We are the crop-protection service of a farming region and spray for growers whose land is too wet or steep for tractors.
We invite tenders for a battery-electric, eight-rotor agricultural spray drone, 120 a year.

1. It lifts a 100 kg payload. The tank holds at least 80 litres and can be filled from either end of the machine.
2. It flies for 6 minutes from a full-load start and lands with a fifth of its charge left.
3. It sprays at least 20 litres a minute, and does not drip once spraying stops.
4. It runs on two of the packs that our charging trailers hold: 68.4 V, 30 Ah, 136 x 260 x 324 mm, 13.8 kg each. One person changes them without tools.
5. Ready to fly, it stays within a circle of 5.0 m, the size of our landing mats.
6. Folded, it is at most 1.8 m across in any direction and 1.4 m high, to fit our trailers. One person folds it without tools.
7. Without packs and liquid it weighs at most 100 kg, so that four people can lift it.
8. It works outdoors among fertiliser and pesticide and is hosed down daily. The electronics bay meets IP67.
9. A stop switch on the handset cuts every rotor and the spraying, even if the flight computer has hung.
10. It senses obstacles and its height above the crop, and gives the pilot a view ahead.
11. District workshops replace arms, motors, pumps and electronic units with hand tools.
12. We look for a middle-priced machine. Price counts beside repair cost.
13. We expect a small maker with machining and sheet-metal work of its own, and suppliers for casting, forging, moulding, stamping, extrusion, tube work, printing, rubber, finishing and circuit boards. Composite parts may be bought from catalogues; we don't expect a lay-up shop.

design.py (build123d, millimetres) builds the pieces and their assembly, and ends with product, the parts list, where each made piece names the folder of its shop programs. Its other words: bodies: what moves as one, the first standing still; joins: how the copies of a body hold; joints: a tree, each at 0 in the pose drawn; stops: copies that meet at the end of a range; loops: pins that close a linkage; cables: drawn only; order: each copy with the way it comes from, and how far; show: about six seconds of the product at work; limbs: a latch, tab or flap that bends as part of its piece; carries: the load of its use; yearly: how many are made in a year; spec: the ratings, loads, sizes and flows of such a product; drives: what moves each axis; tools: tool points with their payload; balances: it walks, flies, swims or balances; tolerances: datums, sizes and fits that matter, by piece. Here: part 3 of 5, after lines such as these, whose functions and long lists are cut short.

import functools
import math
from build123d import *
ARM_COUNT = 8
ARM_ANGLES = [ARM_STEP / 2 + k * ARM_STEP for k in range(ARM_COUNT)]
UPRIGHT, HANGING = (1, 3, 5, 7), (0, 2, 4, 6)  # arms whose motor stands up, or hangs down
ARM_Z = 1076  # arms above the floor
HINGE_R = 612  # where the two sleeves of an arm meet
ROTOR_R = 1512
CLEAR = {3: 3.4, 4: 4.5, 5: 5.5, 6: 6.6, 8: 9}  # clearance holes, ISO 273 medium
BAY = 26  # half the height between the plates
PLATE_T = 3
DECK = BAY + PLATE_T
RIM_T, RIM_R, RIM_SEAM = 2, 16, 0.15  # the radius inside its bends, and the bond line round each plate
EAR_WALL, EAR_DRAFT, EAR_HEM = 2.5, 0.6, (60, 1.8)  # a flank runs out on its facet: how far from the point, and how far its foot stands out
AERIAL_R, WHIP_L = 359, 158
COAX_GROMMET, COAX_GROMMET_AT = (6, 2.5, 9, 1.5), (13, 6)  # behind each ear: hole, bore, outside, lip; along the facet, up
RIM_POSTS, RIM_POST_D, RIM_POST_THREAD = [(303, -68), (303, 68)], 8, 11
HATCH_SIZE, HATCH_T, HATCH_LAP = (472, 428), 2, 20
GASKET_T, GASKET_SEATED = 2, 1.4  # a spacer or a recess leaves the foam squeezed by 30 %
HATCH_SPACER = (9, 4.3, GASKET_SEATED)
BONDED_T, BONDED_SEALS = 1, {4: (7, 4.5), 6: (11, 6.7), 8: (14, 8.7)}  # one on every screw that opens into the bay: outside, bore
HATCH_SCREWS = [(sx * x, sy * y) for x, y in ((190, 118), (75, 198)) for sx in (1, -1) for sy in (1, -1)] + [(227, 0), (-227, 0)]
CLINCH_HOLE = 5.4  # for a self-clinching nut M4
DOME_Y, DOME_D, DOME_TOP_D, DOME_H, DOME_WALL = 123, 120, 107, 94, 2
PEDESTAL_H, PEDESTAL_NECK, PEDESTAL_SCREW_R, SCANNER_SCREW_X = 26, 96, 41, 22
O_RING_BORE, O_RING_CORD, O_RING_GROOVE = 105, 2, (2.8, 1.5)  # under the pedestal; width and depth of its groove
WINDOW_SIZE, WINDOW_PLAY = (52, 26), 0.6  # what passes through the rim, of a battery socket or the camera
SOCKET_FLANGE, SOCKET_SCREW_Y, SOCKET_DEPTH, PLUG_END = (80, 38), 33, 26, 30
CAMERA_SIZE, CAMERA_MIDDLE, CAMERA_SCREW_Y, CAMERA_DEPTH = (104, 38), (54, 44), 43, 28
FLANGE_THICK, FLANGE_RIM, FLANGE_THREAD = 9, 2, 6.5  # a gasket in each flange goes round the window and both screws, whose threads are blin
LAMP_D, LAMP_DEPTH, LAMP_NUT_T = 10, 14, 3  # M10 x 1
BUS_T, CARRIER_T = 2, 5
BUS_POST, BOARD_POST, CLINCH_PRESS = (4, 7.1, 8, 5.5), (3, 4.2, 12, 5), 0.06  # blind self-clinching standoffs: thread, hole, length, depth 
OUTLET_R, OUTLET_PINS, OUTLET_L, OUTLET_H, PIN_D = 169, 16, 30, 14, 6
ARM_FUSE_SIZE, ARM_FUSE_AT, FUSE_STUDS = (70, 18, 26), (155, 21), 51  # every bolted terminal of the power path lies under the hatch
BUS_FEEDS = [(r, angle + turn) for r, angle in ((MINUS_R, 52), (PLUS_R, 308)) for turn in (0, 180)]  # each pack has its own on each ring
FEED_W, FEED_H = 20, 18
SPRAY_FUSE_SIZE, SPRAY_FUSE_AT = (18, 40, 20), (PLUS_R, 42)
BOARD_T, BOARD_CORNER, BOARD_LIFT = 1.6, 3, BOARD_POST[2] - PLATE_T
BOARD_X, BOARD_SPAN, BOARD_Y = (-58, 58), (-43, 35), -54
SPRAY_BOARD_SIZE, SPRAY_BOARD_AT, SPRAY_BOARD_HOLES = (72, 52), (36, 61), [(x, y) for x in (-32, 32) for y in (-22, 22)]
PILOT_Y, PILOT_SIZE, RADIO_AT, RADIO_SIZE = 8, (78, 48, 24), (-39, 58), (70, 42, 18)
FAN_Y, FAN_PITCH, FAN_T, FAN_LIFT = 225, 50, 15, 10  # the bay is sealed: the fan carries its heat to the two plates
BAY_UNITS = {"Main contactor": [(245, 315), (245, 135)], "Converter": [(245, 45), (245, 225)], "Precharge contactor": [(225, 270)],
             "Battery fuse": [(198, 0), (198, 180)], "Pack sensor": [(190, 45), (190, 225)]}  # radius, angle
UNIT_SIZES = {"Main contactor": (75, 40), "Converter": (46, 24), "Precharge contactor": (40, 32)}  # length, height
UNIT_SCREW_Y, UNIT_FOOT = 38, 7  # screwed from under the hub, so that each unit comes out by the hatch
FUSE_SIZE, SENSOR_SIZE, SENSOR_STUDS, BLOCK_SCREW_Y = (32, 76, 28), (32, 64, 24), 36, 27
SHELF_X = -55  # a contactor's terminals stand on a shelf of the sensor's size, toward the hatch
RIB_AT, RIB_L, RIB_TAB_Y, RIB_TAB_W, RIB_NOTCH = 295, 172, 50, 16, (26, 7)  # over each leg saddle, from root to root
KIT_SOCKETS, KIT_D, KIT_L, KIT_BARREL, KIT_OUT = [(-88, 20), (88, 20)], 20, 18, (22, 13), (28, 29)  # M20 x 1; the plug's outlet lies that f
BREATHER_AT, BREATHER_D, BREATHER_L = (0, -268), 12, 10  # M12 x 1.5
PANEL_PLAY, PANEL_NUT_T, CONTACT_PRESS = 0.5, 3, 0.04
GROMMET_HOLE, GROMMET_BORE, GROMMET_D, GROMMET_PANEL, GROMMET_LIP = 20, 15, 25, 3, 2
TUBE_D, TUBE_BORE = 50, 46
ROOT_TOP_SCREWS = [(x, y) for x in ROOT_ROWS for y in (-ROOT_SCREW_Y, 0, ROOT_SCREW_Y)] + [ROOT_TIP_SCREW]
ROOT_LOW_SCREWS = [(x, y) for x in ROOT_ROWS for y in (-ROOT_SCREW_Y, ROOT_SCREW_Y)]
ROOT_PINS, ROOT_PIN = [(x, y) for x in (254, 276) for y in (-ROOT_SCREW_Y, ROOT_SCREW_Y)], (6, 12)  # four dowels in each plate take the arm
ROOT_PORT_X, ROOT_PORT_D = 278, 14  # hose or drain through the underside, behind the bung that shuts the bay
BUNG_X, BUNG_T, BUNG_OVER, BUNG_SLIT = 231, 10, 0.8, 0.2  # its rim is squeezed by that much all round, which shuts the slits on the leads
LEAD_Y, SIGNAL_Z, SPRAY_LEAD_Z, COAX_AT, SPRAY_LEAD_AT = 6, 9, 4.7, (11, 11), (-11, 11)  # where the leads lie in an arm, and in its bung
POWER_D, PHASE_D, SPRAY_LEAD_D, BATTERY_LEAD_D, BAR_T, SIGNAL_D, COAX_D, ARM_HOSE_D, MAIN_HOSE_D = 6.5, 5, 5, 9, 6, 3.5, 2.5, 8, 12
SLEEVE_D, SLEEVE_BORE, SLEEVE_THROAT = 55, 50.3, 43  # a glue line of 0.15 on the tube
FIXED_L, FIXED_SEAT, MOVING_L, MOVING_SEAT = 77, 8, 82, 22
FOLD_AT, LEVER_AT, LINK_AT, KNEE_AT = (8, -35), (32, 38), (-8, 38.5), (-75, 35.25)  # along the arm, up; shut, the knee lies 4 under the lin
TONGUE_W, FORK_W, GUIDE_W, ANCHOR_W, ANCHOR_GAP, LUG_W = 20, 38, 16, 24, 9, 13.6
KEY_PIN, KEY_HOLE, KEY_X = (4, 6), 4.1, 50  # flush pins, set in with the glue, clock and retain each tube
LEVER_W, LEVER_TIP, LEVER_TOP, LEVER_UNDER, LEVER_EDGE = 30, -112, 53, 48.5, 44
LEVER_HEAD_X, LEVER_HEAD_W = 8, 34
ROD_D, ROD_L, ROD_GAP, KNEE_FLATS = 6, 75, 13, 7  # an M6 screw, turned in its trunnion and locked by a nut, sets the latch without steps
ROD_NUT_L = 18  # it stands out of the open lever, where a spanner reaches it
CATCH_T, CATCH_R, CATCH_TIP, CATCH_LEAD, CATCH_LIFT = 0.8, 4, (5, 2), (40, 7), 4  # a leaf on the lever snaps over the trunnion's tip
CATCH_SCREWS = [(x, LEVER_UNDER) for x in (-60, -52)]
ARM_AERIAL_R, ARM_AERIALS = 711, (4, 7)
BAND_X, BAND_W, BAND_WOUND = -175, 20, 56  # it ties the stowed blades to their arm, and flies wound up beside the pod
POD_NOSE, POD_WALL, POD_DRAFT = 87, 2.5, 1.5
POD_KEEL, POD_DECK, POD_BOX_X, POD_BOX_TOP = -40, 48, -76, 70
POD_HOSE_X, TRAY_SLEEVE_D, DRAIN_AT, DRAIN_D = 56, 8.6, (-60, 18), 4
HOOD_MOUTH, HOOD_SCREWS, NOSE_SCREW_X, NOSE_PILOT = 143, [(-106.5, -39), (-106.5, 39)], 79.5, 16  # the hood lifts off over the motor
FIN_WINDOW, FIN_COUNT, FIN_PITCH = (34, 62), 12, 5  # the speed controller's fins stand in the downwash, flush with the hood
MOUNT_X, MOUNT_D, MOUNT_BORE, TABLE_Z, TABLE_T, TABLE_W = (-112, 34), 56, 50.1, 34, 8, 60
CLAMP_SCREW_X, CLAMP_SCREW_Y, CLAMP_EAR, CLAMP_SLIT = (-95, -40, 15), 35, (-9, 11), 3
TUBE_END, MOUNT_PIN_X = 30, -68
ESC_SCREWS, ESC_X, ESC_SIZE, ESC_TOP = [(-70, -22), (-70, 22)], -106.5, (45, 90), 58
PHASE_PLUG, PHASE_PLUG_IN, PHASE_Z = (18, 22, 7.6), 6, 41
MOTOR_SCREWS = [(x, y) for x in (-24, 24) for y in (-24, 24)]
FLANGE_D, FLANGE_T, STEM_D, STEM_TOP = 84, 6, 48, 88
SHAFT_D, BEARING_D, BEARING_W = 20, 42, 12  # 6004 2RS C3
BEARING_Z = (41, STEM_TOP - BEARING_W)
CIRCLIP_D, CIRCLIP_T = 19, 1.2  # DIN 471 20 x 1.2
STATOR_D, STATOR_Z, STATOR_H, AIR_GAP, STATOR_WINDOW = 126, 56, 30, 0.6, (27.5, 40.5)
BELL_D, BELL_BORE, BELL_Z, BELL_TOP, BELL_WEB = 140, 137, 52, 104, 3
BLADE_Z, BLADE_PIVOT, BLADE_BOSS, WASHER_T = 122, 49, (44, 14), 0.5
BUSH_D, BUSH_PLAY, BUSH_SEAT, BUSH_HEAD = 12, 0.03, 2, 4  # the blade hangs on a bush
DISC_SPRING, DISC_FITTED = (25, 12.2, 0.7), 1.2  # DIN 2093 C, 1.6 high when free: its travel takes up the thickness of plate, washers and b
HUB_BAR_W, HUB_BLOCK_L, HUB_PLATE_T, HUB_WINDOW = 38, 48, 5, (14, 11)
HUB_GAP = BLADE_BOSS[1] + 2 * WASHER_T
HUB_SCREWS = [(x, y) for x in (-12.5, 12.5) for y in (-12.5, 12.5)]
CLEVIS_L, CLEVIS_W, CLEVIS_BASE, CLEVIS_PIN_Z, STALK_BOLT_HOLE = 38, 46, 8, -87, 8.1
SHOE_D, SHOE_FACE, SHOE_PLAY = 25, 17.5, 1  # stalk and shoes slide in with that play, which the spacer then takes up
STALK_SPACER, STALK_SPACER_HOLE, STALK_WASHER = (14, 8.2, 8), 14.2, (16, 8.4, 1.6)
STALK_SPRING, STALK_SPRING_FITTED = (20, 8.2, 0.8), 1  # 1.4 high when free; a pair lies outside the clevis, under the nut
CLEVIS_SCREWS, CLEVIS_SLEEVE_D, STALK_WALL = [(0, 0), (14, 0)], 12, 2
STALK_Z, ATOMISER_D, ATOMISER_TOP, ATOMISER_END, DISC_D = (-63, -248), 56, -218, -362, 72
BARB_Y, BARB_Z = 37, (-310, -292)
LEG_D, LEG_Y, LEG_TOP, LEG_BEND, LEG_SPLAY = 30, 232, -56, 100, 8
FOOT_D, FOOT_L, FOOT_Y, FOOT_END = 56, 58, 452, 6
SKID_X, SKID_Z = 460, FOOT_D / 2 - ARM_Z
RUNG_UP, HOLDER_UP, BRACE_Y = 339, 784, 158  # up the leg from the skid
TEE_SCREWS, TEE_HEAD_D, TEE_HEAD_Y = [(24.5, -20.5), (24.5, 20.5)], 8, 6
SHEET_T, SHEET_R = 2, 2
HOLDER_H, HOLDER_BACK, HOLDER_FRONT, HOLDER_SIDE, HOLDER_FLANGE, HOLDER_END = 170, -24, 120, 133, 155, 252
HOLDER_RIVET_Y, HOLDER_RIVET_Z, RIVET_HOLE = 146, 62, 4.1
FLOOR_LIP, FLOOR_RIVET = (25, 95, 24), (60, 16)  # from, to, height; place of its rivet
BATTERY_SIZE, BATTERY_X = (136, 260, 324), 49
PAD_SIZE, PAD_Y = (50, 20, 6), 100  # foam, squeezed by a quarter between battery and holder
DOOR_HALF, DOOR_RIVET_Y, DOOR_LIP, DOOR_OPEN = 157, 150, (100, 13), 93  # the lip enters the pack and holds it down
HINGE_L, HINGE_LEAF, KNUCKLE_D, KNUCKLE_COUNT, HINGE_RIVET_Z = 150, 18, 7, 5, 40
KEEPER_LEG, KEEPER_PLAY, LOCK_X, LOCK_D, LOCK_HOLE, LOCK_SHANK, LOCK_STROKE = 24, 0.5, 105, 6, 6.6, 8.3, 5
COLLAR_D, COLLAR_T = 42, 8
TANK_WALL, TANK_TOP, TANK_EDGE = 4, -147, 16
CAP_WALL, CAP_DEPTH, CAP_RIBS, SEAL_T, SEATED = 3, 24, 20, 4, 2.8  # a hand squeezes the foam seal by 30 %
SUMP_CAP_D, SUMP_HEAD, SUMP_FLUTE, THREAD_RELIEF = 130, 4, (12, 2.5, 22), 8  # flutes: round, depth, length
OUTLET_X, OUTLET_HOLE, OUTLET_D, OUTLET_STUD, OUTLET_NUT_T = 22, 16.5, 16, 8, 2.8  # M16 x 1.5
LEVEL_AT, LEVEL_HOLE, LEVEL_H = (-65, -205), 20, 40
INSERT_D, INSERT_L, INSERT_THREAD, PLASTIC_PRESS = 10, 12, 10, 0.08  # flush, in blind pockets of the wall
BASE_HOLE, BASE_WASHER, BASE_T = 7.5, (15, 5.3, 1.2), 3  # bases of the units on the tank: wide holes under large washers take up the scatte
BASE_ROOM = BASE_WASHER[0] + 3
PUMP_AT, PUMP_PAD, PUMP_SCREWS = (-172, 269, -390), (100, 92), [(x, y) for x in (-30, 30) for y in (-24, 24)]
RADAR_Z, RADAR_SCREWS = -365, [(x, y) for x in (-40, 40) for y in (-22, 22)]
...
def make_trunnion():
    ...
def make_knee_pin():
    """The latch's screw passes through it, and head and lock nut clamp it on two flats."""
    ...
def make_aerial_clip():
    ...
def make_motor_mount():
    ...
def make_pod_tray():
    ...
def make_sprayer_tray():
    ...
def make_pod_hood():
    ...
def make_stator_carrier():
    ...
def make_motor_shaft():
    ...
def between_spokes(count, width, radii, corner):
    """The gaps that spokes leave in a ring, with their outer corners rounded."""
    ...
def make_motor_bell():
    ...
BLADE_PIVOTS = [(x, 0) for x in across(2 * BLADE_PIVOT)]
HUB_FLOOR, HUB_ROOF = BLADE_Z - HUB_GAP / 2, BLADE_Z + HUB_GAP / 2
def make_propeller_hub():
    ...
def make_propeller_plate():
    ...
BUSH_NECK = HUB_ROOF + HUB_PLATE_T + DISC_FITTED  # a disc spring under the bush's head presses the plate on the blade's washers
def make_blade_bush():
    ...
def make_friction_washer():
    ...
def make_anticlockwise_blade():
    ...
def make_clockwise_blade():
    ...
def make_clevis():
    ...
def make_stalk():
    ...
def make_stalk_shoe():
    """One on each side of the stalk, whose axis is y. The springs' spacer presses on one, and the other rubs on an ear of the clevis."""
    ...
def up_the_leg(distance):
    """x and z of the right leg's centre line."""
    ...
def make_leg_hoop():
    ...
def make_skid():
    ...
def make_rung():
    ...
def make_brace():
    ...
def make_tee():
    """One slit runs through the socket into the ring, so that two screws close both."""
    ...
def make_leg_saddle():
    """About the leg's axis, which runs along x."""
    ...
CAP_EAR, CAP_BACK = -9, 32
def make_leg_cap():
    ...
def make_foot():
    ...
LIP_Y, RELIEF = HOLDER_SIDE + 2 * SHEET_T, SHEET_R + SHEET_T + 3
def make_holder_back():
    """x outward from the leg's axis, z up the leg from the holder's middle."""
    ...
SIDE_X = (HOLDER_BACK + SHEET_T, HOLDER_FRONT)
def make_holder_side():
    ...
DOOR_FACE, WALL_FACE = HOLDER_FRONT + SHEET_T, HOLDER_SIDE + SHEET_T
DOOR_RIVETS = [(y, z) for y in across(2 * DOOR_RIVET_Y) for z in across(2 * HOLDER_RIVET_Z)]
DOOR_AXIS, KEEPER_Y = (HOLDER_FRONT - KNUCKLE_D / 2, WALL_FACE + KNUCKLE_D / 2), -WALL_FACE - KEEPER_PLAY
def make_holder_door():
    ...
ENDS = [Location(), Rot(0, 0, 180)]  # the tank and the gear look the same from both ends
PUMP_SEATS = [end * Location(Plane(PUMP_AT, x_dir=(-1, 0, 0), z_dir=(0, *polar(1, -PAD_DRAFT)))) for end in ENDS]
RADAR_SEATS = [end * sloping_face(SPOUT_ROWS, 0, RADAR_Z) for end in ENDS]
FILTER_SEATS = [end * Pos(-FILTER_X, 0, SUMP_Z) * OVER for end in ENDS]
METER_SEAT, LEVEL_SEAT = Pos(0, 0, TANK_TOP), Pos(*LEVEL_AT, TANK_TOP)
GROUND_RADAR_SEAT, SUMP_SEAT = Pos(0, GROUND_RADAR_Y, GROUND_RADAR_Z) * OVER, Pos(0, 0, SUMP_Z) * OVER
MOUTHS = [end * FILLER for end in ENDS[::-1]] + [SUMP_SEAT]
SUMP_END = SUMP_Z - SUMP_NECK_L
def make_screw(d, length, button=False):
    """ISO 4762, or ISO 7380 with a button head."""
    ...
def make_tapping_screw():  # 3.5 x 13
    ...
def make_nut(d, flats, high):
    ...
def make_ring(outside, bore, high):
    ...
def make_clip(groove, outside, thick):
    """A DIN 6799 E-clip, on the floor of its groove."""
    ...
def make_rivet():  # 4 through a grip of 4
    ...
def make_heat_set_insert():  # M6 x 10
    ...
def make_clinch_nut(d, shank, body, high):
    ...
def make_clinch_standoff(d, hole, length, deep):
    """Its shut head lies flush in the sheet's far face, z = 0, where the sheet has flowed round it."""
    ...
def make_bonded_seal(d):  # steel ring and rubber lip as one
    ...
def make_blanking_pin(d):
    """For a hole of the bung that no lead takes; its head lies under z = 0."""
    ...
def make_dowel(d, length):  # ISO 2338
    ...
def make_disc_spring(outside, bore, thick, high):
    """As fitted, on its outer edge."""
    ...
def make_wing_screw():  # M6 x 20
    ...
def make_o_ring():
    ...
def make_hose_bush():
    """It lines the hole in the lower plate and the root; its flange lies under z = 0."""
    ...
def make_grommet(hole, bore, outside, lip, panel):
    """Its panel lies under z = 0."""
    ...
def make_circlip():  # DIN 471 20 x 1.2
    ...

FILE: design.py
def hinge_leaf(xs, ys, first, rivets):
    """One half of the door's hinge, with every other knuckle."""
    span = HINGE_L / KNUCKLE_COUNT
    block(xs, ys, across(HINGE_L))
    for k in range(KNUCKLE_COUNT):
        low = k * span - HINGE_L / 2
        if k % 2 == first:
            posts(KNUCKLE_D, [DOOR_AXIS], low + 0.1 * first, low + span - 0.1 * first)
        else:
            posts(KNUCKLE_D + 0.6, [DOOR_AXIS], low - 0.1 * first, low + span + 0.1 * first, CUT)
    for start, end in rivets:
        rod(RIVET_HOLE, start, end, CUT)


def make_wall_leaf():
    with BuildPart() as leaf:
        hinge_leaf((DOOR_AXIS[0] - HINGE_LEAF, DOOR_AXIS[0]), (WALL_FACE, WALL_FACE + SHEET_T), 0, [((LOCK_X, WALL_FACE, z), (LOCK_X, DOOR_HALF, z)) for z in across(2 * HINGE_RIVET_Z)])
        posts(3, [DOOR_AXIS], *across(HINGE_L))
    return leaf.part


def make_door_leaf():
    with BuildPart() as leaf:
        hinge_leaf((HOLDER_FRONT - SHEET_T, HOLDER_FRONT), (DOOR_AXIS[1], DOOR_AXIS[1] + HINGE_LEAF), 1, [((LOCK_X, y, z), (HOLDER_FRONT, y, z)) for y, z in DOOR_RIVETS if y > 0])
        posts(3.1, [DOOR_AXIS], *across(HINGE_L), CUT)
    return leaf.part


PLUNGER_H, LOCK_PRESS = LOCK_STROKE + 7, 0.08


def make_plunger_body():
    """It is pressed into a sheet that lies under z = 0; its spring is inside."""
    bore, shank = LOCK_D / 2 + 0.05, (LOCK_SHANK + LOCK_PRESS) / 2
    with BuildPart() as body:
        spin([(bore, -SHEET_T), (shank, -SHEET_T), (shank, 0), (5.5, 0), (5.5, PLUNGER_H), (bore, PLUNGER_H), (bore, 3 + LOCK_STROKE), (4.2, 3 + LOCK_STROKE), (4.2, 1), (bore, 1)])
    return body.part


def make_plunger_pin():
    r, tip = LOCK_D / 2, 0.1 - SHEET_T - LOCK_STROKE
    with BuildPart() as pin:
        spin([(0, tip), (r - 1, tip), (r, tip + 1), (r, 1), (4, 1), (4, 3), (r, 3), (r, PLUNGER_H), (5, PLUNGER_H), (5, PLUNGER_H + 5), (9, PLUNGER_H + 7), (9, PLUNGER_H + 11, 2), (0, PLUNGER_H + 11)])
    return pin.part


def make_collar():
    with BuildPart() as collar:
        add(make_ring(COLLAR_D, LEG_D, COLLAR_T))
        block(across(1.5), (0, COLLAR_D), (0, COLLAR_T), CUT)
        rod(6, (5, 18, COLLAR_T / 2), (13, 18, COLLAR_T / 2))  # its own screw
    return collar.part


def make_release_lever():
    with BuildPart() as lever:
        posts(6, CENTRE, 0, -22)
        posts(12, CENTRE, 0, 16)
        extrude(outline([(-5, 10), (5, 10), (-2, 40), (4, 74, 2), (-2, 74, 2), (-9, 40)], Plane.YZ), 8, both=True)
    return lever.part


# ================================================================ bought units
def make_arm_tube():
    start, end = HINGE_R + MOVING_SEAT, ROTOR_R + TUBE_END
    with BuildPart() as tube:
        rod(TUBE_D, (start, 0, 0), (end, 0, 0))
        rod(TUBE_BORE, (start, 0, 0), (end, 0, 0), CUT)
        posts(5, [(ARM_AERIAL_R, 0)], 0, -TUBE_D, CUT)  # drain, and way for an antenna's lead
        cross_hole(KEY_HOLE, (HINGE_R + KEY_X, 0))
        rod(KEY_HOLE, (ROTOR_R + MOUNT_PIN_X, -TUBE_D, 0), (ROTOR_R + MOUNT_PIN_X, TUBE_D, 0), CUT)  # right through, so that one tube serves upright and hanging pods
    return tube.part


COIL_R, COIL_HEAD, STATOR_SLOTS = (45, 60), 7, 24


def make_stator_stack():
    windows = between_spokes(4, 10, STATOR_WINDOW, 3)
    with BuildPart() as stack:
        with BuildSketch(Plane.XY.offset(STATOR_Z)):
            Circle(STATOR_D / 2)
            Circle(STEM_D / 2, mode=CUT)
            add(windows, mode=CUT)
            with PolarLocations(sum(COIL_R) / 2, STATOR_SLOTS):
                Rectangle(COIL_R[1] - COIL_R[0] - 2, 7, mode=CUT)
        extrude(amount=STATOR_H)
    return stack.part


def make_stator_windings():
    with BuildPart() as windings:
        for z, head in ((STATOR_Z, -COIL_HEAD), (STATOR_Z + STATOR_H, COIL_HEAD)):
            spin([(COIL_R[0], z), (COIL_R[1], z), (COIL_R[1], z + head, 3), (COIL_R[0], z + head, 3)])
        with BuildSketch(Plane.XY.offset(STATOR_Z)):
            with PolarLocations(sum(COIL_R) / 2, STATOR_SLOTS):
                Rectangle(COIL_R[1] - COIL_R[0] - 2, 7)
        extrude(amount=STATOR_H)
    return windings.part


def make_magnet_ring():
    with BuildPart() as ring:
        posts(BELL_BORE - 0.06, CENTRE, STATOR_Z - 1, STATOR_Z + STATOR_H + 1)
        posts(STATOR_D + 2 * AIR_GAP, CENTRE, STATOR_Z - 1, STATOR_Z + STATOR_H + 1, CUT)
    return ring.part


PHASE_FACE, HOOD_ROOF = ESC_X + ESC_SIZE[0] / 2, POD_BOX_TOP - POD_WALL


def phase_plug(tight=0.0, mode=Mode.ADD):
    length, width, high = PHASE_PLUG
    block((PHASE_FACE - PHASE_PLUG_IN, PHASE_FACE - PHASE_PLUG_IN + length), across(width + tight), [PHASE_Z + z for z in across(high + tight)], mode)


def make_speed_controller():
    with BuildPart() as esc:
        slab(64, ESC_SIZE[1], 4, TABLE_Z, TABLE_Z + 3, (-97, 0))
        slab(*ESC_SIZE, 4, TABLE_Z + 3, ESC_TOP, (ESC_X, 0))
        with Locations((ESC_X, 0, ESC_TOP)), GridLocations(0, FIN_PITCH, 1, FIN_COUNT):
            Box(FIN_WINDOW[0] - 2, 1.5, POD_BOX_TOP - ESC_TOP, align=STANDING)
        posts(9, HOOD_SCREWS, ESC_TOP, HOOD_ROOF)
        posts(4, HOOD_SCREWS, ESC_TOP, HOOD_ROOF, CUT)
        posts(CLEAR[4], ESC_SCREWS, TABLE_Z, TABLE_Z + 3, CUT)
        phase_plug(mode=CUT)
        for side in (-1, 1):
            block((-85, -60), (side * 30, side * 50), (TABLE_Z, 40), CUT)
        slab(18, 49, 3, 30, 59, (-137, 0))  # the arm's lamp, whose lens lies in a frame
        extrude(outline(left_and_right([(19, 35, 2), (19, 55, 2)]), Plane.YZ.offset(-146)), 1.5, mode=CUT)
    return esc.part


def make_phase_plug():
    with BuildPart() as plug:
        phase_plug(CONTACT_PRESS)
    return plug.part


def make_atomiser():
    r = ATOMISER_D / 2
    with BuildPart() as atomiser:
        spin([(LEG_D / 2 + 0.05, ATOMISER_TOP), (18, ATOMISER_TOP), (r, ATOMISER_TOP - 25), (r, ATOMISER_END), (4.05, ATOMISER_END), (4.05, ATOMISER_END + 30), (0, ATOMISER_END + 30),
              (0, STALK_Z[1]), (LEG_D / 2 + 0.05, STALK_Z[1])])
        rod(12, (0, 0, BARB_Z[0]), (0, BARB_Y + 5, BARB_Z[0]))
        posts(8, [(0, BARB_Y)], *BARB_Z)
    return atomiser.part


def make_spray_disc():
    z = ATOMISER_END
    with BuildPart() as disc:
        spin([(0, z + 30), (4, z + 30), (4, z - 1), (ATOMISER_D / 2, z - 1), (DISC_D / 2, z - 8), (DISC_D / 2, z - 11), (8, z - 11), (6, z - 15), (0, z - 15)])
    return disc.part


def make_whip_antenna():
    with BuildPart() as whip:
        spin([(0, -10), (3, -10), (3, 0), (5.5, 0), (5.5, 16), (4.5, 20), (4, WHIP_L, 2), (0, WHIP_L)])
    return whip.part


def make_satellite_antenna():
    with BuildPart() as stub:
        spin([(0, -10), (3, -10), (3, 0), (12, 0), (12, 12), (11, 14), (11, 54, 2), (0, 54)])
    return stub.part


SOCKET_SEAT = -RIM_T - GASKET_SEATED


def make_power_socket():
    """Its z points out of the rim, and its flange lies behind it."""
    with BuildPart() as socket:
        slab(*SOCKET_FLANGE, 3 + FLANGE_RIM, -RIM_T - FLANGE_THICK, -RIM_T)
        extrude(Pos(0, 0, SOCKET_SEAT) * socket_recess(), GASKET_SEATED, mode=CUT)
        slab(*WINDOW_SIZE, 2, -SOCKET_DEPTH, 6)
        posts(3, SOCKET_SCREWS, SOCKET_SEAT - FLANGE_THREAD, 0, CUT)
        slab(*(size - 6 for size in WINDOW_SIZE), 2, -8, 6, mode=CUT)
    return socket.part


def make_power_plug():
    with BuildPart() as plug:
        slab(*(size - 6 + CONTACT_PRESS for size in WINDOW_SIZE), 2, -8, 6)
        slab(*WINDOW_SIZE, 5, 6, PLUG_END)
    return plug.part


def make_camera():
    """A pilot's camera between two lamps; its z points out of the rim."""
    with BuildPart() as camera:
        with BuildSketch():
            SlotOverall(*CAMERA_SIZE)
        extrude(amount=FLANGE_THICK)
        slab(*CAMERA_MIDDLE, 6, 0, FLANGE_THICK)
        extrude(camera_recess(), GASKET_SEATED, mode=CUT)
        slab(*WINDOW_SIZE, 2, -CAMERA_DEPTH, GASKET_SEATED)
        posts(22, CENTRE, FLANGE_THICK, 16)
        posts(12, CENTRE, 14, 16, CUT)
        for x in (-33, 33):
            with Locations((x, 0, FLANGE_THICK)):
                Cone(5, 10, 8, mode=CUT)
        posts(3, CAMERA_SCREWS, 0, GASKET_SEATED + FLANGE_THREAD, CUT)
    return camera.part


def make_scanner():
    with BuildPart() as scanner:
        spin([(0, 0), (46, 0), (46, 76, 5), (0, 76)])
        posts(4, [(x, 0) for x in across(2 * SCANNER_SCREW_X)], 0, 8, CUT)
    return scanner.part


def make_tail_lamp():
    """Its z points out of the rim."""
    with BuildPart() as lamp:
        posts(LAMP_D, CENTRE, -LAMP_DEPTH, 0)
        spin([(0, 0), (6.5, 0), (6.5, 4, 3), (0, 4)])
    return lamp.part


def make_bay_unit(length, high):
    """A contactor or converter with two threaded feet."""
    with BuildPart() as unit:
        slab(length, 2 * UNIT_SCREW_Y + 12, 4, 0, UNIT_FOOT)
        slab(length, 2 * UNIT_SCREW_Y - 12, 4, UNIT_FOOT, high)
        posts(4, UNIT_FEET, 0, UNIT_FOOT, CUT)
    return unit.part


def covered_studs(size, studs, at=(0, 0)):
    """A block whose bolted terminals lie under snap-on caps."""
    slab(*size[:2], 3, 0, size[2] - 2, at)
    posts(16, [(at[0] + x, at[1] + y) for x, y in studs], 0, size[2])


def make_terminal_unit(size, studs):
    """A pack's fuse or its sensor."""
    with BuildPart() as unit:
        covered_studs(size, [(0, y) for y in across(studs)])
        posts(4, BLOCK_FEET, 0, UNIT_FOOT, CUT)
    return unit.part


def make_main_contactor():
    length, high = UNIT_SIZES["Main contactor"]
    body = make_bay_unit(length, high)
    with BuildPart() as contactor:
        add(body)
        covered_studs(SENSOR_SIZE, [(0, y) for y in across(SENSOR_STUDS)], (SHELF_X, 0))
        block((SHELF_X, -length / 2), across(SENSOR_SIZE[1] - 8), (0, SENSOR_SIZE[2] - 2))
    return contactor.part


def make_bus_fuse(size, studs, pins):
    """Its holder is soldered on the bus by its pins."""
    with BuildPart() as fuse:
        covered_studs(size, studs)
        posts(PIN_D, pins, -4, 0)
    return fuse.part

ARM_FUSE_STUDS, SPRAY_FUSE_STUDS = [(x, 0) for x in across(FUSE_STUDS)], [(0, y) for y in across(22)]


def make_case(length, width, high):
    with BuildPart() as case:
        slab(length, width, 4, 0, high)
    return case.part


def make_fan():
    with BuildPart() as fan:
        slab(60, 60, 4, 0, FAN_T)
        posts(57, CENTRE, 0, FAN_T, CUT)
        posts(29, CENTRE, 0, FAN_T - 1)
        with PolarLocations(21, 7):
            with Locations(Location((0, 0, FAN_T / 2), (50, 0, 0))):
                Box(17, 13, 1)
        posts(4.3, [(x, y) for x in across(FAN_PITCH) for y in across(FAN_PITCH)], 0, FAN_T, CUT)
    return fan.part


def keyed(tight=0.0):
    x, y = 13 + tight / 2, 5 + tight / 2
    return outline(both_sides([(-x, y), (x - 3, y), (x, y - 3)]), Plane.XY.offset(4))


def make_arm_socket():
    with BuildPart() as socket:
        slab(OUTLET_L, 14, 3, 0, OUTLET_H)
        posts(PIN_D, [(x, 0) for x in across(OUTLET_PINS)], -4, 0)
        extrude(keyed(), 10, mode=CUT)
    return socket.part


def make_arm_plug():
    with BuildPart() as plug:
        extrude(keyed(CONTACT_PRESS), 10)
        slab(OUTLET_L, 20, 3, OUTLET_H, 2 * OUTLET_H)
    return plug.part


def make_feed_lug():
    with BuildPart() as lug:
        posts(PIN_D, CENTRE, -4, 0)
        slab(FEED_W, FEED_W, 2, 0, FEED_H)
    return lug.part


def make_kit_socket():
    """Its z points down from the lower plate."""
    d, length = KIT_BARREL
    with BuildPart() as socket:
        spin([(0, -KIT_L), (KIT_D / 2, -KIT_L), (KIT_D / 2, 0), (d / 2 + 2, 0), (d / 2 + 2, 3), (d / 2, 3), (d / 2, length), (0, length)])
    return socket.part


def make_kit_plug():
    """Its leads leave along y."""
    (d, length), (along, down) = KIT_BARREL, KIT_OUT
    with BuildPart() as plug:
        spin([(0, length), ((d - CONTACT_PRESS) / 2, length), ((d - CONTACT_PRESS) / 2, 4), (d / 2 + 2, 4), (d / 2 + 2, down + 10, 4), (0, down + 10)])
        rod(16, (0, 0, down), (0, along, down))
    return plug.part


def make_breather():
    """Its z points down from the lower plate."""
    with BuildPart() as breather:
        posts(BREATHER_D, CENTRE, -BREATHER_L, 0)
        with BuildSketch():
            RegularPolygon(8.5, 6, major_radius=False)
        extrude(amount=4)
        posts(15, CENTRE, 4, 7)
    return breather.part


def chamfered(thick, wide, corner=9):
    return left_and_right(both_sides([(thick / 2 - corner, wide / 2), (thick / 2, wide / 2 - corner)]))


def make_battery():
    """Its x points away from the tank."""
    thick, wide, high = BATTERY_SIZE
    seam, face, end, lip = high - 56, (thick - 3) / 2, (wide - 5) / 2, HOLDER_H - 2 * SHEET_T
    with BuildPart() as battery:
        extrude(outline(chamfered(2 * face, 2 * end)), seam)
        extrude(outline(chamfered(thick, wide - 2), Plane.XY.offset(seam)), 12)  # the lid's flange
        loft([outline(chamfered(thick - inset, wide - back), Plane.XY.offset(z)) for inset, back, z in ((5, 10, seam + 12), (5, 10, high - 18), (12, 70, high))], ruled=True)
        extrude(outline(left_and_right([(72, high - 6), (78, high)]), Plane.YZ), thick, both=True, mode=CUT)  # the lid is sunk between two ribs
        slab(30, 104, 6, high - 32, high, (-10, 0), CUT)  # the handle
        for side in (-1, 1):
            block(across(70), (side * (end - 1.5), side * wide), (30, seam - 36), CUT)  # sunk panels
            block(across(50), (side * (end - 3), side * wide), (seam - 30, seam - 6), CUT)  # grips
            block(across(44), (side * (wide / 2 - 7), side * wide), (high - 32, high - 22), CUT)
            for y in (-62, 62):
                block((side * (face - 1), side * thick), (y - 20, y + 20), (lip + 14, seam - 10), CUT)
        block((face - 7, thick), across(DOOR_LIP[0] + 4), (lip - 0.5, lip + 6), CUT)  # for the door's lip
        block((-thick / 2 - 30, -thick / 2 + 12), across(56), (high - 42, high - 8))  # the terminal block
        with Locations((-thick / 2 - 15, 0, high - 25)), GridLocations(7, 56, 3, 2):
            Box(3, 3, 26, mode=CUT)
    return battery.part


PUMP_AXIS, PUMP_OUTER, PUMP_ELBOW, PUMP_INLET_Y, PUMP_OUTLET_Y = 36, (80, -67), -74, -100, -34


def make_pump():
    """A diaphragm pump with two outlets, on its foot; z out of the tank, y up."""
    z = PUMP_AXIS
    with BuildPart() as pump:
        slab(82, 66, 4, 0, BASE_T)
        block(across(30), across(50), (BASE_T, 20))
        rod(50, (0, -48, z), (0, 50, z))
        rod(58, (0, -88, z), (0, -48, z))
        rod(62, (0, -48, z), (0, -42, z))  # the collar between motor and head
        extrude(outline(left_and_right([(56, 14, 8), (56, 54, 8)]), Plane.XZ.offset(50)), 34)
        fillet(pump.faces().sort_by(Axis.Y)[-1].edges(), 3)
        rod(13, (0, PUMP_OUTER[1], z), (*PUMP_OUTER, z))
        for y, end in ((-76, PUMP_INLET_Y), (-58, PUMP_OUTLET_Y)):
            rod(13, (0, y, z), (PUMP_ELBOW, y, z))
            rod(13, (PUMP_ELBOW, y, z), (PUMP_ELBOW, end, z))
            rod(16, (PUMP_ELBOW - 8, y, z), (PUMP_ELBOW + 8, y, z))
        posts(BASE_HOLE, PUMP_SCREWS, 0, BASE_T, CUT)
    return pump.part


def make_radar():
    with BuildPart() as radar:
        slab(96, 60, 4, 0, BASE_T)
        slab(68, 70, 8, BASE_T, 26)
        fillet(radar.edges().group_by(Axis.Z)[-1], 3)
        posts(BASE_ROOM, RADAR_SCREWS, BASE_T, 26, CUT)
        posts(BASE_HOLE, RADAR_SCREWS, 0, BASE_T, CUT)
    return radar.part


def make_eared_unit(screw_x, width, high):
    """The flow meter or the ground radar."""
    with BuildPart() as unit:
        slab(2 * screw_x + 16, 24, 4, 0, BASE_T)
        slab(2 * screw_x - BASE_ROOM, width, 6, 0, high)
        posts(BASE_HOLE, [(x, 0) for x in across(2 * screw_x)], 0, BASE_T, CUT)
    return unit.part


def make_flow_meter():
    with BuildPart() as meter:
        add(make_eared_unit(METER_SCREW_X, *METER_SIZE))
        for k in UPRIGHT:
            rod(8, (0, 0, METER_PORT_Z), (*polar(METER_OUTLET_R, ARM_ANGLES[k]), METER_PORT_Z))
        for side in (-1, 1):
            for x in METER_INLET_X:
                rod(13, (side * x, 0, METER_PORT_Z), (side * x, side * 65, METER_PORT_Z))
    return meter.part


def make_check_valve():
    """It grips an outlet of the flow meter; the liquid flows along z."""
    with BuildPart() as valve:
        posts(VALVE_D, CENTRE, -VALVE_SEAT, VALVE_L - VALVE_SEAT)
        chamfer(valve.edges().filter_by(GeomType.CIRCLE), 1)
        posts(8 - PLASTIC_PRESS, CENTRE, -VALVE_SEAT, 0, CUT)
    return valve.part


def make_level_sensor():
    """Its ribbed rubber sleeve seals in a hole of the tank's roof, and catches behind the wall."""
    r, behind = (LEVEL_HOLE + PLASTIC_PRESS) / 2, -TANK_WALL - 0.3
    with BuildPart() as sensor:
        spin([(0, -TANK_WALL - 4), (r - 0.4, -TANK_WALL - 4), (r + 0.4, behind), (r, behind), (r, 0), (17, 0), (17, 5, 1.5), (6, 5), (6, LEVEL_H, 1.5), (0, LEVEL_H)])
    return sensor.part


def make_filter_head():
    with BuildPart() as head:
        slab(26, 2 * FILTER_SCREW_Y + 16, 4, 0, BASE_T)
        posts(54, CENTRE, BASE_T, 62)
        posts(62, CENTRE, 62, 74)
        rod(13, (0, -44, 46), (0, 44, 46))
        posts(BASE_HOLE, [(0, y) for y in across(2 * FILTER_SCREW_Y)], 0, BASE_T, CUT)
    return head.part


def make_filter_bowl():
    with BuildPart() as bowl:
        spin([(26, 74), (25, 132, 4), (0, 132), (0, 129), (22, 129), (23, 74)])
    return bowl.part


def make_outlet_elbow():
    with BuildPart() as elbow:
        posts(OUTLET_D, CENTRE, -OUTLET_STUD, 0)
        add(make_nut(8, 20, 24))
        posts(12, CENTRE, 20, 24)
        rod(13, (0, 0, 14), (0, 30, 14))
        posts(10, CENTRE, -OUTLET_STUD, 20, CUT)
        rod(8, (0, 0, 14), (0, 30, 14), CUT)
    return elbow.part


# ================================================================ where the pieces stand
HUB = Pos(0, 0, ARM_Z)
FLOOR = HUB * Pos(0, 0, -BAY)
TO_X, TO_Y = Rot(0, 90, 0), Rot(-90, 0, 0)  # turn a piece's z that way
EVERY_ARM = range(ARM_COUNT)
ARMS = [HUB * Rot(0, 0, angle) for angle in ARM_ANGLES]
HINGES = [arm * Pos(HINGE_R, 0, 0) for arm in ARMS]
PODS = [arm * Pos(ROTOR_R, 0, 0) * (OVER if k in HANGING else Location()) for k, arm in enumerate(ARMS)]
PROPELLERS = [pod * Rot(0, 0, 90) for pod in PODS]
BLADES = [[propeller * Rot(0, 0, turn) * Pos(BLADE_PIVOT, 0, BLADE_Z) for turn in (0, 180)] for propeller in PROPELLERS]
SPRAYERS = [PODS[k] for k in UPRIGHT]
CORNERS = [HUB * Rot(0, 0, angle) for angle in EAR_ANGLES]
*SOCKETS, CAMERA, LAMP = (HUB * Rot(0, 0, angle) * RIM_FACE for angle in (*SIDE_ANGLES, NOSE_ANGLE, TAIL_ANGLE))
EARS, COAX_SEATS = ([corner * place for corner in CORNERS] for place in (Pos(AERIAL_R, 0, DECK), COAX_SEAT))
EAR_SEATS = [corner * screw for corner in CORNERS for screw in EAR_SCREWS]
AERIAL_CLIPS = [ARMS[k] * Pos(ARM_AERIAL_R, 0, 0) for k in ARM_AERIALS]
CLIP_BOSSES = [clip * Pos(0, 0, -TUBE_D / 2 - 16) * OVER for clip in AERIAL_CLIPS]
HATCH = HUB * Pos(0, 0, DECK + GASKET_SEATED)
PEDESTAL = HATCH * Pos(0, DOME_Y, HATCH_T)
CARRIER = HUB * Pos(0, 0, BUS_POST[2] - DECK)
BUS = CARRIER * Pos(0, 0, CARRIER_T + BUS_T)
OUTLETS = [BUS * Rot(0, 0, angle) * Pos(OUTLET_R, 0, 0) for angle in ARM_ANGLES]
UNITS = {name: [FLOOR * Rot(0, 0, angle) * Pos(r, 0, 0) for r, angle in places] for name, places in BAY_UNITS.items()}
FEEDS = [BUS * Rot(0, 0, angle) * Pos(r, 0, 0) for r, angle in BUS_FEEDS]
ARM_FUSES = [BUS * Rot(0, 0, angle) * Pos(ARM_FUSE_AT[0], side * ARM_FUSE_AT[1], 0) for angle, side in zip(ARM_ANGLES, PLUS_SIDE)]
ARM_PADS = [BUS * Rot(0, 0, angle) * (Pos(0, 0, -BUS_T) if side > 0 else OVER) for angle, side in zip(ARM_ANGLES, PLUS_SIDE)]
SPRAY_FUSE = BUS * Rot(0, 0, SPRAY_FUSE_AT[1]) * Pos(SPRAY_FUSE_AT[0], 0, 0)
BUNGS = [arm * Pos(BUNG_X, 0, 0) * FACING_OUT for arm in ARMS]
NO_AERIAL = [k for k in EVERY_ARM if k not in ARM_AERIALS]
KITS = [HUB * Pos(x, y, -DECK) * end * Rot(0, 180, 0) for (x, y), end in zip(KIT_SOCKETS, ENDS)]
BREATHER = HUB * Pos(*BREATHER_AT, -DECK) * OVER
LINKS = [hinge * Pos(KNEE_AT[0], 0, KNEE_AT[1]) * Rot(0, -LINK_SLOPE, 0) for hinge in HINGES]  # x from the knee to the trunnion
BOARD, SPRAY_BOARD = FLOOR * Pos(0, BOARD_Y, BOARD_LIFT), FLOOR * Pos(*SPRAY_BOARD_AT, BOARD_LIFT)
PILOT, RADIO = FLOOR * Pos(0, PILOT_Y, 0), FLOOR * Pos(*RADIO_AT)
LEGS = [HUB * end * Pos(SKID_X, 0, SKID_Z) * Rot(0, -LEG_SPLAY, 0) for end in ENDS]  # z up the ladder, x outward
HOLDERS = [leg * Pos(0, 0, HOLDER_UP - HOLDER_H / 2) for leg in LEGS]
HOLDER_SIDES = [holder * flip for holder in HOLDERS for flip in (Location(), OVER)]
BACK_RIVETS = [side * Pos(SIDE_X[0] + SHEET_T, HOLDER_RIVET_Y, z) * TO_X for side in HOLDER_SIDES for z in across(2 * HOLDER_RIVET_Z)]
LIP_RIVETS = [holder * Pos(FLOOR_RIVET[0], s * LIP_Y, FLOOR_RIVET[1] - HOLDER_H / 2) * Rot(-90 * s, 0, 0) for holder in HOLDERS for s in (1, -1)]
HINGE_RIVETS = [holder * Pos(LOCK_X, WALL_FACE + SHEET_T, z) * TO_Y for holder in HOLDERS for z in across(2 * HINGE_RIVET_Z)]
PLUNGERS = [holder * Pos(LOCK_X, KEEPER_Y - SHEET_T, 0) * TO_Y * OVER for holder in HOLDERS]
BATTERIES = [holder * Pos(BATTERY_X, 0, SHEET_T - HOLDER_H / 2) for holder in HOLDERS]
PADS = [holder * Pos(x, y, 0) * Rot(0, turn, 0) for holder in HOLDERS for x, turn in ((HOLDER_BACK + SHEET_T, 90), (HOLDER_FRONT, -90)) for y in across(2 * PAD_Y)]
SKID_TEES = [leg * Location(Plane((0, y, 0), x_dir=(0, 0, 1), z_dir=(0, 1, 0))) for leg in LEGS for y in across(2 * LEG_Y)]
RUNG_TEES = [HUB * end * Pos(SKID_X, 0, SKID_Z) * Rot(0, -LEG_SPLAY, 0) * Pos(0, s * LEG_Y, RUNG_UP) * Rot(0, 0, -90 * s) for end in ENDS for s in (-1, 1)]
BRACE_TEES = [HUB * end * Location(Plane((up_the_leg(RUNG_UP)[0], y, up_the_leg(RUNG_UP)[1]), x_dir=(-1, 0, 0), z_dir=(0, 1, 0))) for end in ENDS for y in across(2 * BRACE_Y)]
TEES = SKID_TEES + RUNG_TEES + BRACE_TEES
CAP_SCREWS = [HUB * Pos(x, y, LEG_TOP + CAP_EAR) * OVER for x, y in SADDLE_SCREWS]
RELEASED = (0, 7)  # the outer screws of two opposite leg caps are levers
PUMPS, RADARS, FILTERS = ([HUB * seat for seat in seats] for seats in (PUMP_SEATS, RADAR_SEATS, FILTER_SEATS))
METER = HUB * METER_SEAT
VALVES = [METER * Rot(0, 0, ARM_ANGLES[k]) * Pos(METER_OUTLET_R, 0, METER_PORT_Z) * TO_X for k in UPRIGHT]
GROUND_RADAR = HUB * GROUND_RADAR_SEAT
FILLERS = [HUB * mouth for mouth in MOUTHS[:2]]
SUMP_CAP = HUB * Pos(0, 0, SUMP_END - SEATED) * OVER
ELBOWS = [HUB * end * Pos(-OUTLET_X, 0, SUMP_END - SEATED - SUMP_HEAD) * OVER for end in ENDS]


def on_pin(place, at, y):
    """At a pin of the folding joint, y to the side, with z along the pin."""
    return place * Pos(at[0], y, at[1]) * TO_Y


def both_ways(place, at, y):
    """On either side, y from the middle, with z pointing inward."""
    return [on_pin(place, at, -y), on_pin(place, at, y) * OVER]


def each(places, points, z=0.0, turn=Location()):
    return [place * Pos(x, y, z) * turn for place in places for x, y in points]


if __name__ == "__main__":
    cap_screw, button = functools.cache(make_screw), functools.cache(lambda d, length: make_screw(d, length, True))
    tapping_screw, rivet, clinch_nut, collar = make_tapping_screw(), make_rivet(), make_clinch_nut(4, CLINCH_HOLE, 7.9, 2), make_collar()
    key_pin, spring_seat = make_dowel(*KEY_PIN), -SHOE_FACE - STALK_SPACER[2] - STALK_SPRING_FITTED

    def at(places, piece):
        return [place * piece for place in places]

    assembly = Compound(children=[
        HUB * Pos(0, 0, -DECK) * make_lower_plate(),  # Lower plate-1
        HUB * Pos(0, 0, BAY) * make_upper_plate(),  # Upper plate-1
        *at(ARMS, make_arm_root()),  # Arm root
        *at(BUNGS, make_root_bung()),  # Root bung
        *at(each([BUNGS[k] for k in NO_AERIAL], [COAX_AT]), make_blanking_pin(COAX_D)),  # Small blanking pin
        *at(each([BUNGS[k] for k in HANGING], [SPRAY_LEAD_AT]), make_blanking_pin(SPRAY_LEAD_D)),  # Large blanking pin
        *at(each([HUB], PLATE_PINS, -DECK) + each([HUB], PLATE_PINS, DECK, OVER), make_dowel(*ROOT_PIN)),  # Root dowel
        *at([corner * Pos(RIB_AT, 0, 0) * FACING_OUT for corner in CORNERS], make_corner_rib()),  # Corner rib
        *at(each(ARMS, ROOT_TOP_SCREWS, DECK) + each(ARMS, ROOT_LOW_SCREWS, -DECK, OVER), button(5, 12)),  # Root screw with thread lock
        HUB * make_rim_band(),  # Rim band-1
        *at(CORNERS, make_antenna_ear()),  # Antenna ear
        *at(each(EAR_SEATS, CENTRE, -RIM_T, OVER), button(3, 10)),  # Ear screw
        *at(each(EAR_SEATS, CENTRE, EAR_WALL), make_nut(3, 5.5, 4)),  # Ear nut
        *at(each([FLOOR], round_the_hub(RIM_POSTS, 0)), make_rim_post()),  # Rim post
        *at(each([HUB], round_the_hub(RIM_POSTS, 0), DECK) + each([HUB], round_the_hub(RIM_POSTS, 0), -DECK, OVER), button(4, 10)),  # Post screw with thread lock
        *at(COAX_SEATS, make_grommet(*COAX_GROMMET, RIM_T)),  # Antenna grommet
        *at(each([PEDESTAL], PEDESTAL_SCREWS, -HATCH_T, OVER), tapping_screw),  # Tapping screw
        HUB * Pos(0, 0, DECK) * make_hatch_gasket(),  # Hatch gasket-1
        HATCH * make_hatch(),  # Hatch-1
        *at(each([HUB], HATCH_SCREWS, DECK), make_ring(*HATCH_SPACER)),  # Hatch spacer
        *at(each([HUB], HATCH_SCREWS, BAY, OVER), clinch_nut),  # Plate nut
        *at(each([HATCH], HATCH_SCREWS, HATCH_T) + each([HUB], UNIT_SCREWS + FAN_SCREWS, -DECK, OVER), make_bonded_seal(4)),  # Screw seal
        *at(each([HATCH], HATCH_SCREWS, HATCH_T + BONDED_T), cap_screw(4, 12)),  # Hatch screw with locking patch
        PEDESTAL * Pos(0, 0, O_RING_GROOVE[1] / 2) * make_o_ring(),  # Pedestal seal-1
        PEDESTAL * make_pedestal(),  # Pedestal-1
        PEDESTAL * Pos(0, 0, PEDESTAL_H) * make_dome(),  # Dome-1
        PEDESTAL * Pos(0, 0, PEDESTAL_H + 4) * make_scanner(),  # All-round radar-1
        *at(each([PEDESTAL], [(x, 0) for x in across(2 * SCANNER_SCREW_X)], PEDESTAL_H + 1, OVER), cap_screw(4, 8)),  # Dome radar screw with locking patch
        *at(EARS[:2], make_satellite_antenna()),  # Satellite antenna
        *at(EARS[2:] + CLIP_BOSSES, make_whip_antenna()),  # Whip antenna
        *at([ear * Pos(0, 0, -PLATE_T) * OVER for ear in EARS], make_nut(6, 10, 3.2)),  # Antenna nut
        *at(SOCKETS, make_power_socket()),  # Battery socket
        *at(SOCKETS, make_power_plug()),  # Battery plug
        *at(each(SOCKETS, CENTRE, SOCKET_SEAT), make_socket_gasket()),  # Socket gasket
        *at(each(SOCKETS, SOCKET_SCREWS) + each([CAMERA], CAMERA_SCREWS, -RIM_T, OVER), button(3, 8)),  # Panel screw with locking patch
        CAMERA * Pos(0, 0, GASKET_SEATED - GASKET_T) * make_camera_gasket(),  # Camera gasket-1
        CAMERA * make_camera(),  # Pilot camera-1
        LAMP * make_tail_lamp(),  # Tail lamp-1
        LAMP * Pos(0, 0, -RIM_T) * OVER * make_nut(LAMP_D, 14, LAMP_NUT_T),  # Lamp nut-1
        *at(each([HUB], BUS_POSTS, -DECK), make_clinch_standoff(*BUS_POST)),  # Bus standoff
        CARRIER * make_bus_carrier(),  # Bus carrier-1
        CARRIER * Pos(0, 0, CARRIER_T) * make_minus_ring(),  # Minus ring-1
        CARRIER * Pos(0, 0, CARRIER_T) * make_plus_ring(),  # Plus ring-1
        *at(ARM_PADS, make_arm_pad()),  # Arm pad
        *at(each([BUS], BUS_POSTS), cap_screw(4, 12)),  # Nylon screw
        *at(OUTLETS, make_arm_socket()),  # Arm socket
        *at(OUTLETS, make_arm_plug()),  # Arm plug
        *at(FEEDS, make_feed_lug()),  # Feed terminal
        *at(ARM_FUSES, make_bus_fuse(ARM_FUSE_SIZE, ARM_FUSE_STUDS, ARM_FUSE_STUDS)),  # Arm fuse
        SPRAY_FUSE * make_bus_fuse(SPRAY_FUSE_SIZE, SPRAY_FUSE_STUDS, CENTRE),  # Spray fuse-1
        *at(UNITS["Main contactor"], make_main_contactor()),  # Main contactor

        *at(UNITS["Precharge contactor"], make_bay_unit(*UNIT_SIZES["Precharge contactor"])),  # Precharge contactor
        *at(UNITS["Converter"], make_bay_unit(*UNIT_SIZES["Converter"])),  # Converter
        *at(UNITS["Battery fuse"], make_terminal_unit(FUSE_SIZE, FUSE_STUDS)),  # Battery fuse
        *at(UNITS["Pack sensor"], make_terminal_unit(SENSOR_SIZE, SENSOR_STUDS)),  # Pack sensor
        *at(each([HUB], UNIT_SCREWS, -DECK - BONDED_T, OVER), button(4, 10)),  # Unit screw with locking patch
        FLOOR * Pos(0, FAN_Y, FAN_LIFT) * make_fan(),  # Fan-1
        *at(each([FLOOR], FAN_SCREWS), make_ring(8, 4.3, FAN_LIFT)),  # Fan spacer
        *at(each([HUB], FAN_SCREWS, -DECK - BONDED_T, OVER), button(4, 40)),  # Fan screw
        *at(each([FLOOR], FAN_SCREWS, FAN_LIFT + FAN_T), make_nut(4, 7, 5)),  # Fan nut
        *at(each([HUB], BOARD_POSTS, -DECK), make_clinch_standoff(*BOARD_POST)),  # Standoff
        BOARD * make_board(),  # Switching board-1
        SPRAY_BOARD * make_spray_board(),  # Spray board-1
        *at(each([FLOOR], BOARD_POSTS, BOARD_LIFT + BOARD_T), button(3, 6)),  # Board screw with locking patch
        PILOT * make_case(*PILOT_SIZE),  # Flight controller-1
        RADIO * make_case(*RADIO_SIZE),  # Radio-1
        *at(KITS, make_kit_socket()),  # Kit socket
        *at(KITS, make_kit_plug()),  # Kit plug
        *at(each([FLOOR], KIT_SOCKETS), make_nut(KIT_D, 24, PANEL_NUT_T)),  # Kit socket nut
        BREATHER * make_breather(),  # Breather-1
        FLOOR * Pos(*BREATHER_AT) * make_nut(BREATHER_D, 15, PANEL_NUT_T),  # Breather nut-1
        *at([ARMS[k] * Pos(ROOT_PORT_X, 0, -DECK) for k in UPRIGHT], make_hose_bush()),  # Hose bush

        *at(HINGES, make_fixed_sleeve()),  # Fixed sleeve
        *at(HINGES, make_moving_sleeve()),  # Moving sleeve
        *at([on_pin(h, FOLD_AT, FORK_W / 2) for h in HINGES], make_fold_pin()),  # Fold pin
        *at([on_pin(h, FOLD_AT, -FORK_W / 2 - 0.95) for h in HINGES], make_clip(6, 12, 0.7)),  # Fold clip
        *at([on_pin(h * Pos(LINK_AT[0], 0, LINK_AT[1]) * Rot(0, -LINK_SLOPE, 0), (0, 0), 0) for h in HINGES], make_trunnion()),  # Trunnion
        *at([link * TO_Y for link in LINKS], make_knee_pin()),  # Knee pin
        *at([link * Pos(-KNEE_FLATS / 2, 0, 0) * TO_X * OVER for link in LINKS], cap_screw(ROD_D, ROD_L)),  # Latch screw
        *at([link * Pos(KNEE_FLATS / 2, 0, 0) * TO_X for link in LINKS], make_nut(ROD_D, 10, ROD_NUT_L)),  # Latch nut
        *at(HINGES, make_latch_lever()),  # Latch lever
        *at(HINGES, make_safety_catch()),  # Safety catch
        *at([on_pin(h, screw, LEVER_W / 2 + CATCH_T) for h in HINGES for screw in CATCH_SCREWS], button(3, 5)),  # Catch screw with thread lock
        *at([on_pin(h, LEVER_AT, LEVER_HEAD_W / 2) for h in HINGES], make_latch_pin()),  # Latch pin
        *at([on_pin(h, LEVER_AT, -LEVER_HEAD_W / 2 - 0.95) for h in HINGES], make_clip(5, 11, 0.7)),  # Latch clip
        *at(ARMS, make_arm_tube()),  # Arm tube
        *at([place for h in HINGES for x in across(2 * KEY_X) for place in both_ways(h, (x, 0), SLEEVE_D / 2)], key_pin),  # Sleeve pin
        *at([pod * Pos(BAND_X - BAND_W / 2, 0, 0) * TO_X for pod in PODS], make_ring(BAND_WOUND, TUBE_D, BAND_W)),  # Blade strap
        *at(AERIAL_CLIPS, make_aerial_clip()),  # Antenna clip
        *at(CLIP_BOSSES, make_heat_set_insert()),  # Clip insert
        *at([clip * Pos(0, 7, TUBE_D / 2 + 8) * TO_Y for clip in AERIAL_CLIPS], button(3, 20)),  # Clip screw
        *at([clip * Pos(0, -7, TUBE_D / 2 + 8) * TO_Y * OVER for clip in AERIAL_CLIPS], make_nut(3, 5.5, 4)),  # Clip nut

        *at(PODS, make_motor_mount()),  # Motor mount
        *at(each(PODS, [(x, CLAMP_SCREW_Y) for x in CLAMP_SCREW_X], CLAMP_EAR[0], OVER), cap_screw(5, 20)),  # Clamp screw with thread lock
        *at([on_pin(pod, (MOUNT_PIN_X, 0), -MOUNT_D / 2) for pod in PODS], key_pin),  # Mount pin
        *at(PODS, make_speed_controller()),  # Speed controller
        *at(PODS, make_phase_plug()),  # Phase plug
        *at(each(PODS, ESC_SCREWS, TABLE_Z + 3) + each(PODS, HOOD_SCREWS, POD_BOX_TOP), button(4, 10)),  # Pod screw with locking patch
        *at(PODS, make_pod_hood()),  # Pod hood
        *at(each(PODS, [(NOSE_SCREW_X, 0)], POD_WALL), tapping_screw),  # Nose screw
        *at([PODS[k] for k in HANGING], make_pod_tray()),  # Pod tray
        *at(SPRAYERS, make_sprayer_tray()),  # Sprayer tray
        *at(each([PODS[k] for k in HANGING], CENTRE, POD_KEEL, OVER), button(6, 12)),  # Tray screw with locking patch
        *at(each([PODS[k] for k in HANGING], CENTRE, POD_KEEL), make_ring(TRAY_SLEEVE_D, 6.4, POD_WALL)),  # Tray sleeve
        *at(each(SPRAYERS, CLEVIS_SCREWS, POD_KEEL), make_ring(CLEVIS_SLEEVE_D, 6.4, POD_WALL)),  # Clevis sleeve
        *at(each(SPRAYERS, [(POD_HOSE_X, 0)], POD_KEEL, OVER), make_grommet(GROMMET_HOLE, GROMMET_BORE, GROMMET_D, GROMMET_LIP, GROMMET_PANEL)),  # Grommet
        *at(PODS, make_stator_carrier()),  # Stator carrier
        *at(each(PODS, MOTOR_SCREWS, TABLE_Z + FLANGE_T), cap_screw(6, 16)),  # Motor screw with thread lock
        *at([pod * Pos(0, 0, z) for pod in PODS for z in BEARING_Z], make_ring(BEARING_D, 27, BEARING_W)),  # Bearing outer ring
        *at([pod * Pos(0, 0, z) for pod in PODS for z in BEARING_Z], make_ring(27, SHAFT_D, BEARING_W)),  # Bearing inner ring
        *at(PROPELLERS, make_motor_shaft()),  # Motor shaft
        *at(each(PODS, CENTRE, BEARING_Z[0] - CIRCLIP_T - 0.05), make_circlip()),  # Shaft circlip
        *at(PODS, make_stator_stack()),  # Motor stator
        *at(PODS, make_stator_windings()),  # Motor windings
        *at(PODS, make_magnet_ring()),  # Motor magnet rotor
        *at(PROPELLERS, make_motor_bell()),  # Motor bell
        *at(PROPELLERS, make_propeller_hub()),  # Propeller hub
        *at(each(PROPELLERS, CENTRE, HUB_ROOF), make_propeller_plate()),  # Propeller plate
        *at(each(PROPELLERS, HUB_SCREWS, HUB_ROOF + HUB_PLATE_T), button(6, 45)),  # Hub screw with thread lock
        *at(each(PROPELLERS, BLADE_PIVOTS[::-1], HUB_ROOF + HUB_PLATE_T), make_disc_spring(*DISC_SPRING, DISC_FITTED)),  # Blade spring
        *at(each(PROPELLERS, BLADE_PIVOTS[::-1]), make_blade_bush()),  # Blade bush
        *at(each(PROPELLERS, BLADE_PIVOTS[::-1], BUSH_NECK + BUSH_HEAD), button(8, 35)),  # Blade bolt with thread lock
        *at([blade * Pos(0, 0, z) for pair in BLADES for blade in pair for z in (-HUB_GAP / 2, BLADE_BOSS[1] / 2)], make_friction_washer()),  # Friction washer
        *at([blade for k in UPRIGHT for blade in BLADES[k]], make_anticlockwise_blade()),  # Anticlockwise blade
        *at([blade for k in HANGING for blade in BLADES[k]], make_clockwise_blade()),  # Clockwise blade

        *at(SPRAYERS, make_clevis()),  # Clevis
        *at(each(SPRAYERS, CLEVIS_SCREWS, POD_KEEL - CLEVIS_BASE, OVER), cap_screw(6, 20)),  # Clevis screw with locking patch
        *at(SPRAYERS, make_stalk()),  # Stalk
        *at([place for pod in SPRAYERS for place in both_ways(pod, (0, CLEVIS_PIN_Z), 0)], make_stalk_shoe()),  # Stalk shoe
        *at([on_pin(pod, (0, CLEVIS_PIN_Z), -SHOE_FACE) * OVER for pod in SPRAYERS], make_ring(*STALK_SPACER)),  # Stalk spacer
        *at([on_pin(pod, (0, CLEVIS_PIN_Z), spring_seat) * turn for pod in SPRAYERS for turn in (Location(), OVER)], make_disc_spring(*STALK_SPRING, STALK_SPRING_FITTED)),  # Stalk spring
        *at([on_pin(pod, (0, CLEVIS_PIN_Z), CLEVIS_W / 2) for pod in SPRAYERS], make_ring(*STALK_WASHER)),  # Stalk washer
        *at([on_pin(pod, (0, CLEVIS_PIN_Z), CLEVIS_W / 2 + STALK_WASHER[2]) for pod in SPRAYERS], button(8, 65)),  # Stalk bolt
        *at([on_pin(pod, (0, CLEVIS_PIN_Z), spring_seat - STALK_SPRING_FITTED) * OVER for pod in SPRAYERS], make_nut(8, 13, 9.2)),  # Stalk nut
        *at(SPRAYERS, make_atomiser()),  # Atomiser motor
        *at(SPRAYERS, make_spray_disc()),  # Spray disc

        *at(each([HUB], SADDLES, LEG_TOP), make_leg_saddle()),  # Leg saddle
        *at(each([FLOOR], SADDLE_SCREWS), make_bonded_seal(6)),  # Saddle seal
        *at(each([FLOOR], SADDLE_SCREWS, BONDED_T), button(6, 14)),  # Saddle screw with thread lock
        *at(each([HUB], SADDLES, LEG_TOP), make_leg_cap()),  # Leg cap
        *at([place for k, place in enumerate(CAP_SCREWS) if k not in RELEASED], make_wing_screw()),  # Wing screw with locking patch
        *at([CAP_SCREWS[k] * end for k, end in zip(RELEASED, ENDS)], make_release_lever()),  # Release lever
        *at([HUB * Pos(0, y, 0) for y in across(2 * LEG_Y)], make_leg_hoop()),  # Leg hoop
        *at([leg * TO_Y for leg in LEGS], make_skid()),  # Skid
        *at([leg * Pos(0, 0, RUNG_UP) * TO_Y for leg in LEGS], make_rung()),  # Rung
        *at([HUB * Pos(0, y, up_the_leg(RUNG_UP)[1]) * TO_X for y in across(2 * BRACE_Y)], make_brace()),  # Brace
        *at(TEES, make_tee()),  # Tee
        *at([on_pin(tee, screw, TEE_HEAD_Y) for tee in TEES for screw in TEE_SCREWS], cap_screw(4, 16)),  # Tee screw with thread lock
        *at([leg * Pos(0, s * FOOT_Y, 0) * Rot(90 * s, 0, 0) for leg in LEGS for s in (-1, 1)], make_foot()),  # Foot
        *at(HOLDERS, make_holder_back()),  # Holder back
        *at(HOLDER_SIDES, make_holder_side()),  # Holder side
        *at(BACK_RIVETS + LIP_RIVETS + HINGE_RIVETS, rivet),  # Rivet
        *at(HOLDERS, make_wall_leaf()),  # Hinge wall leaf
        *at(HOLDERS, make_door_leaf()),  # Hinge door leaf
        *at(HOLDERS, make_holder_door()),  # Holder door
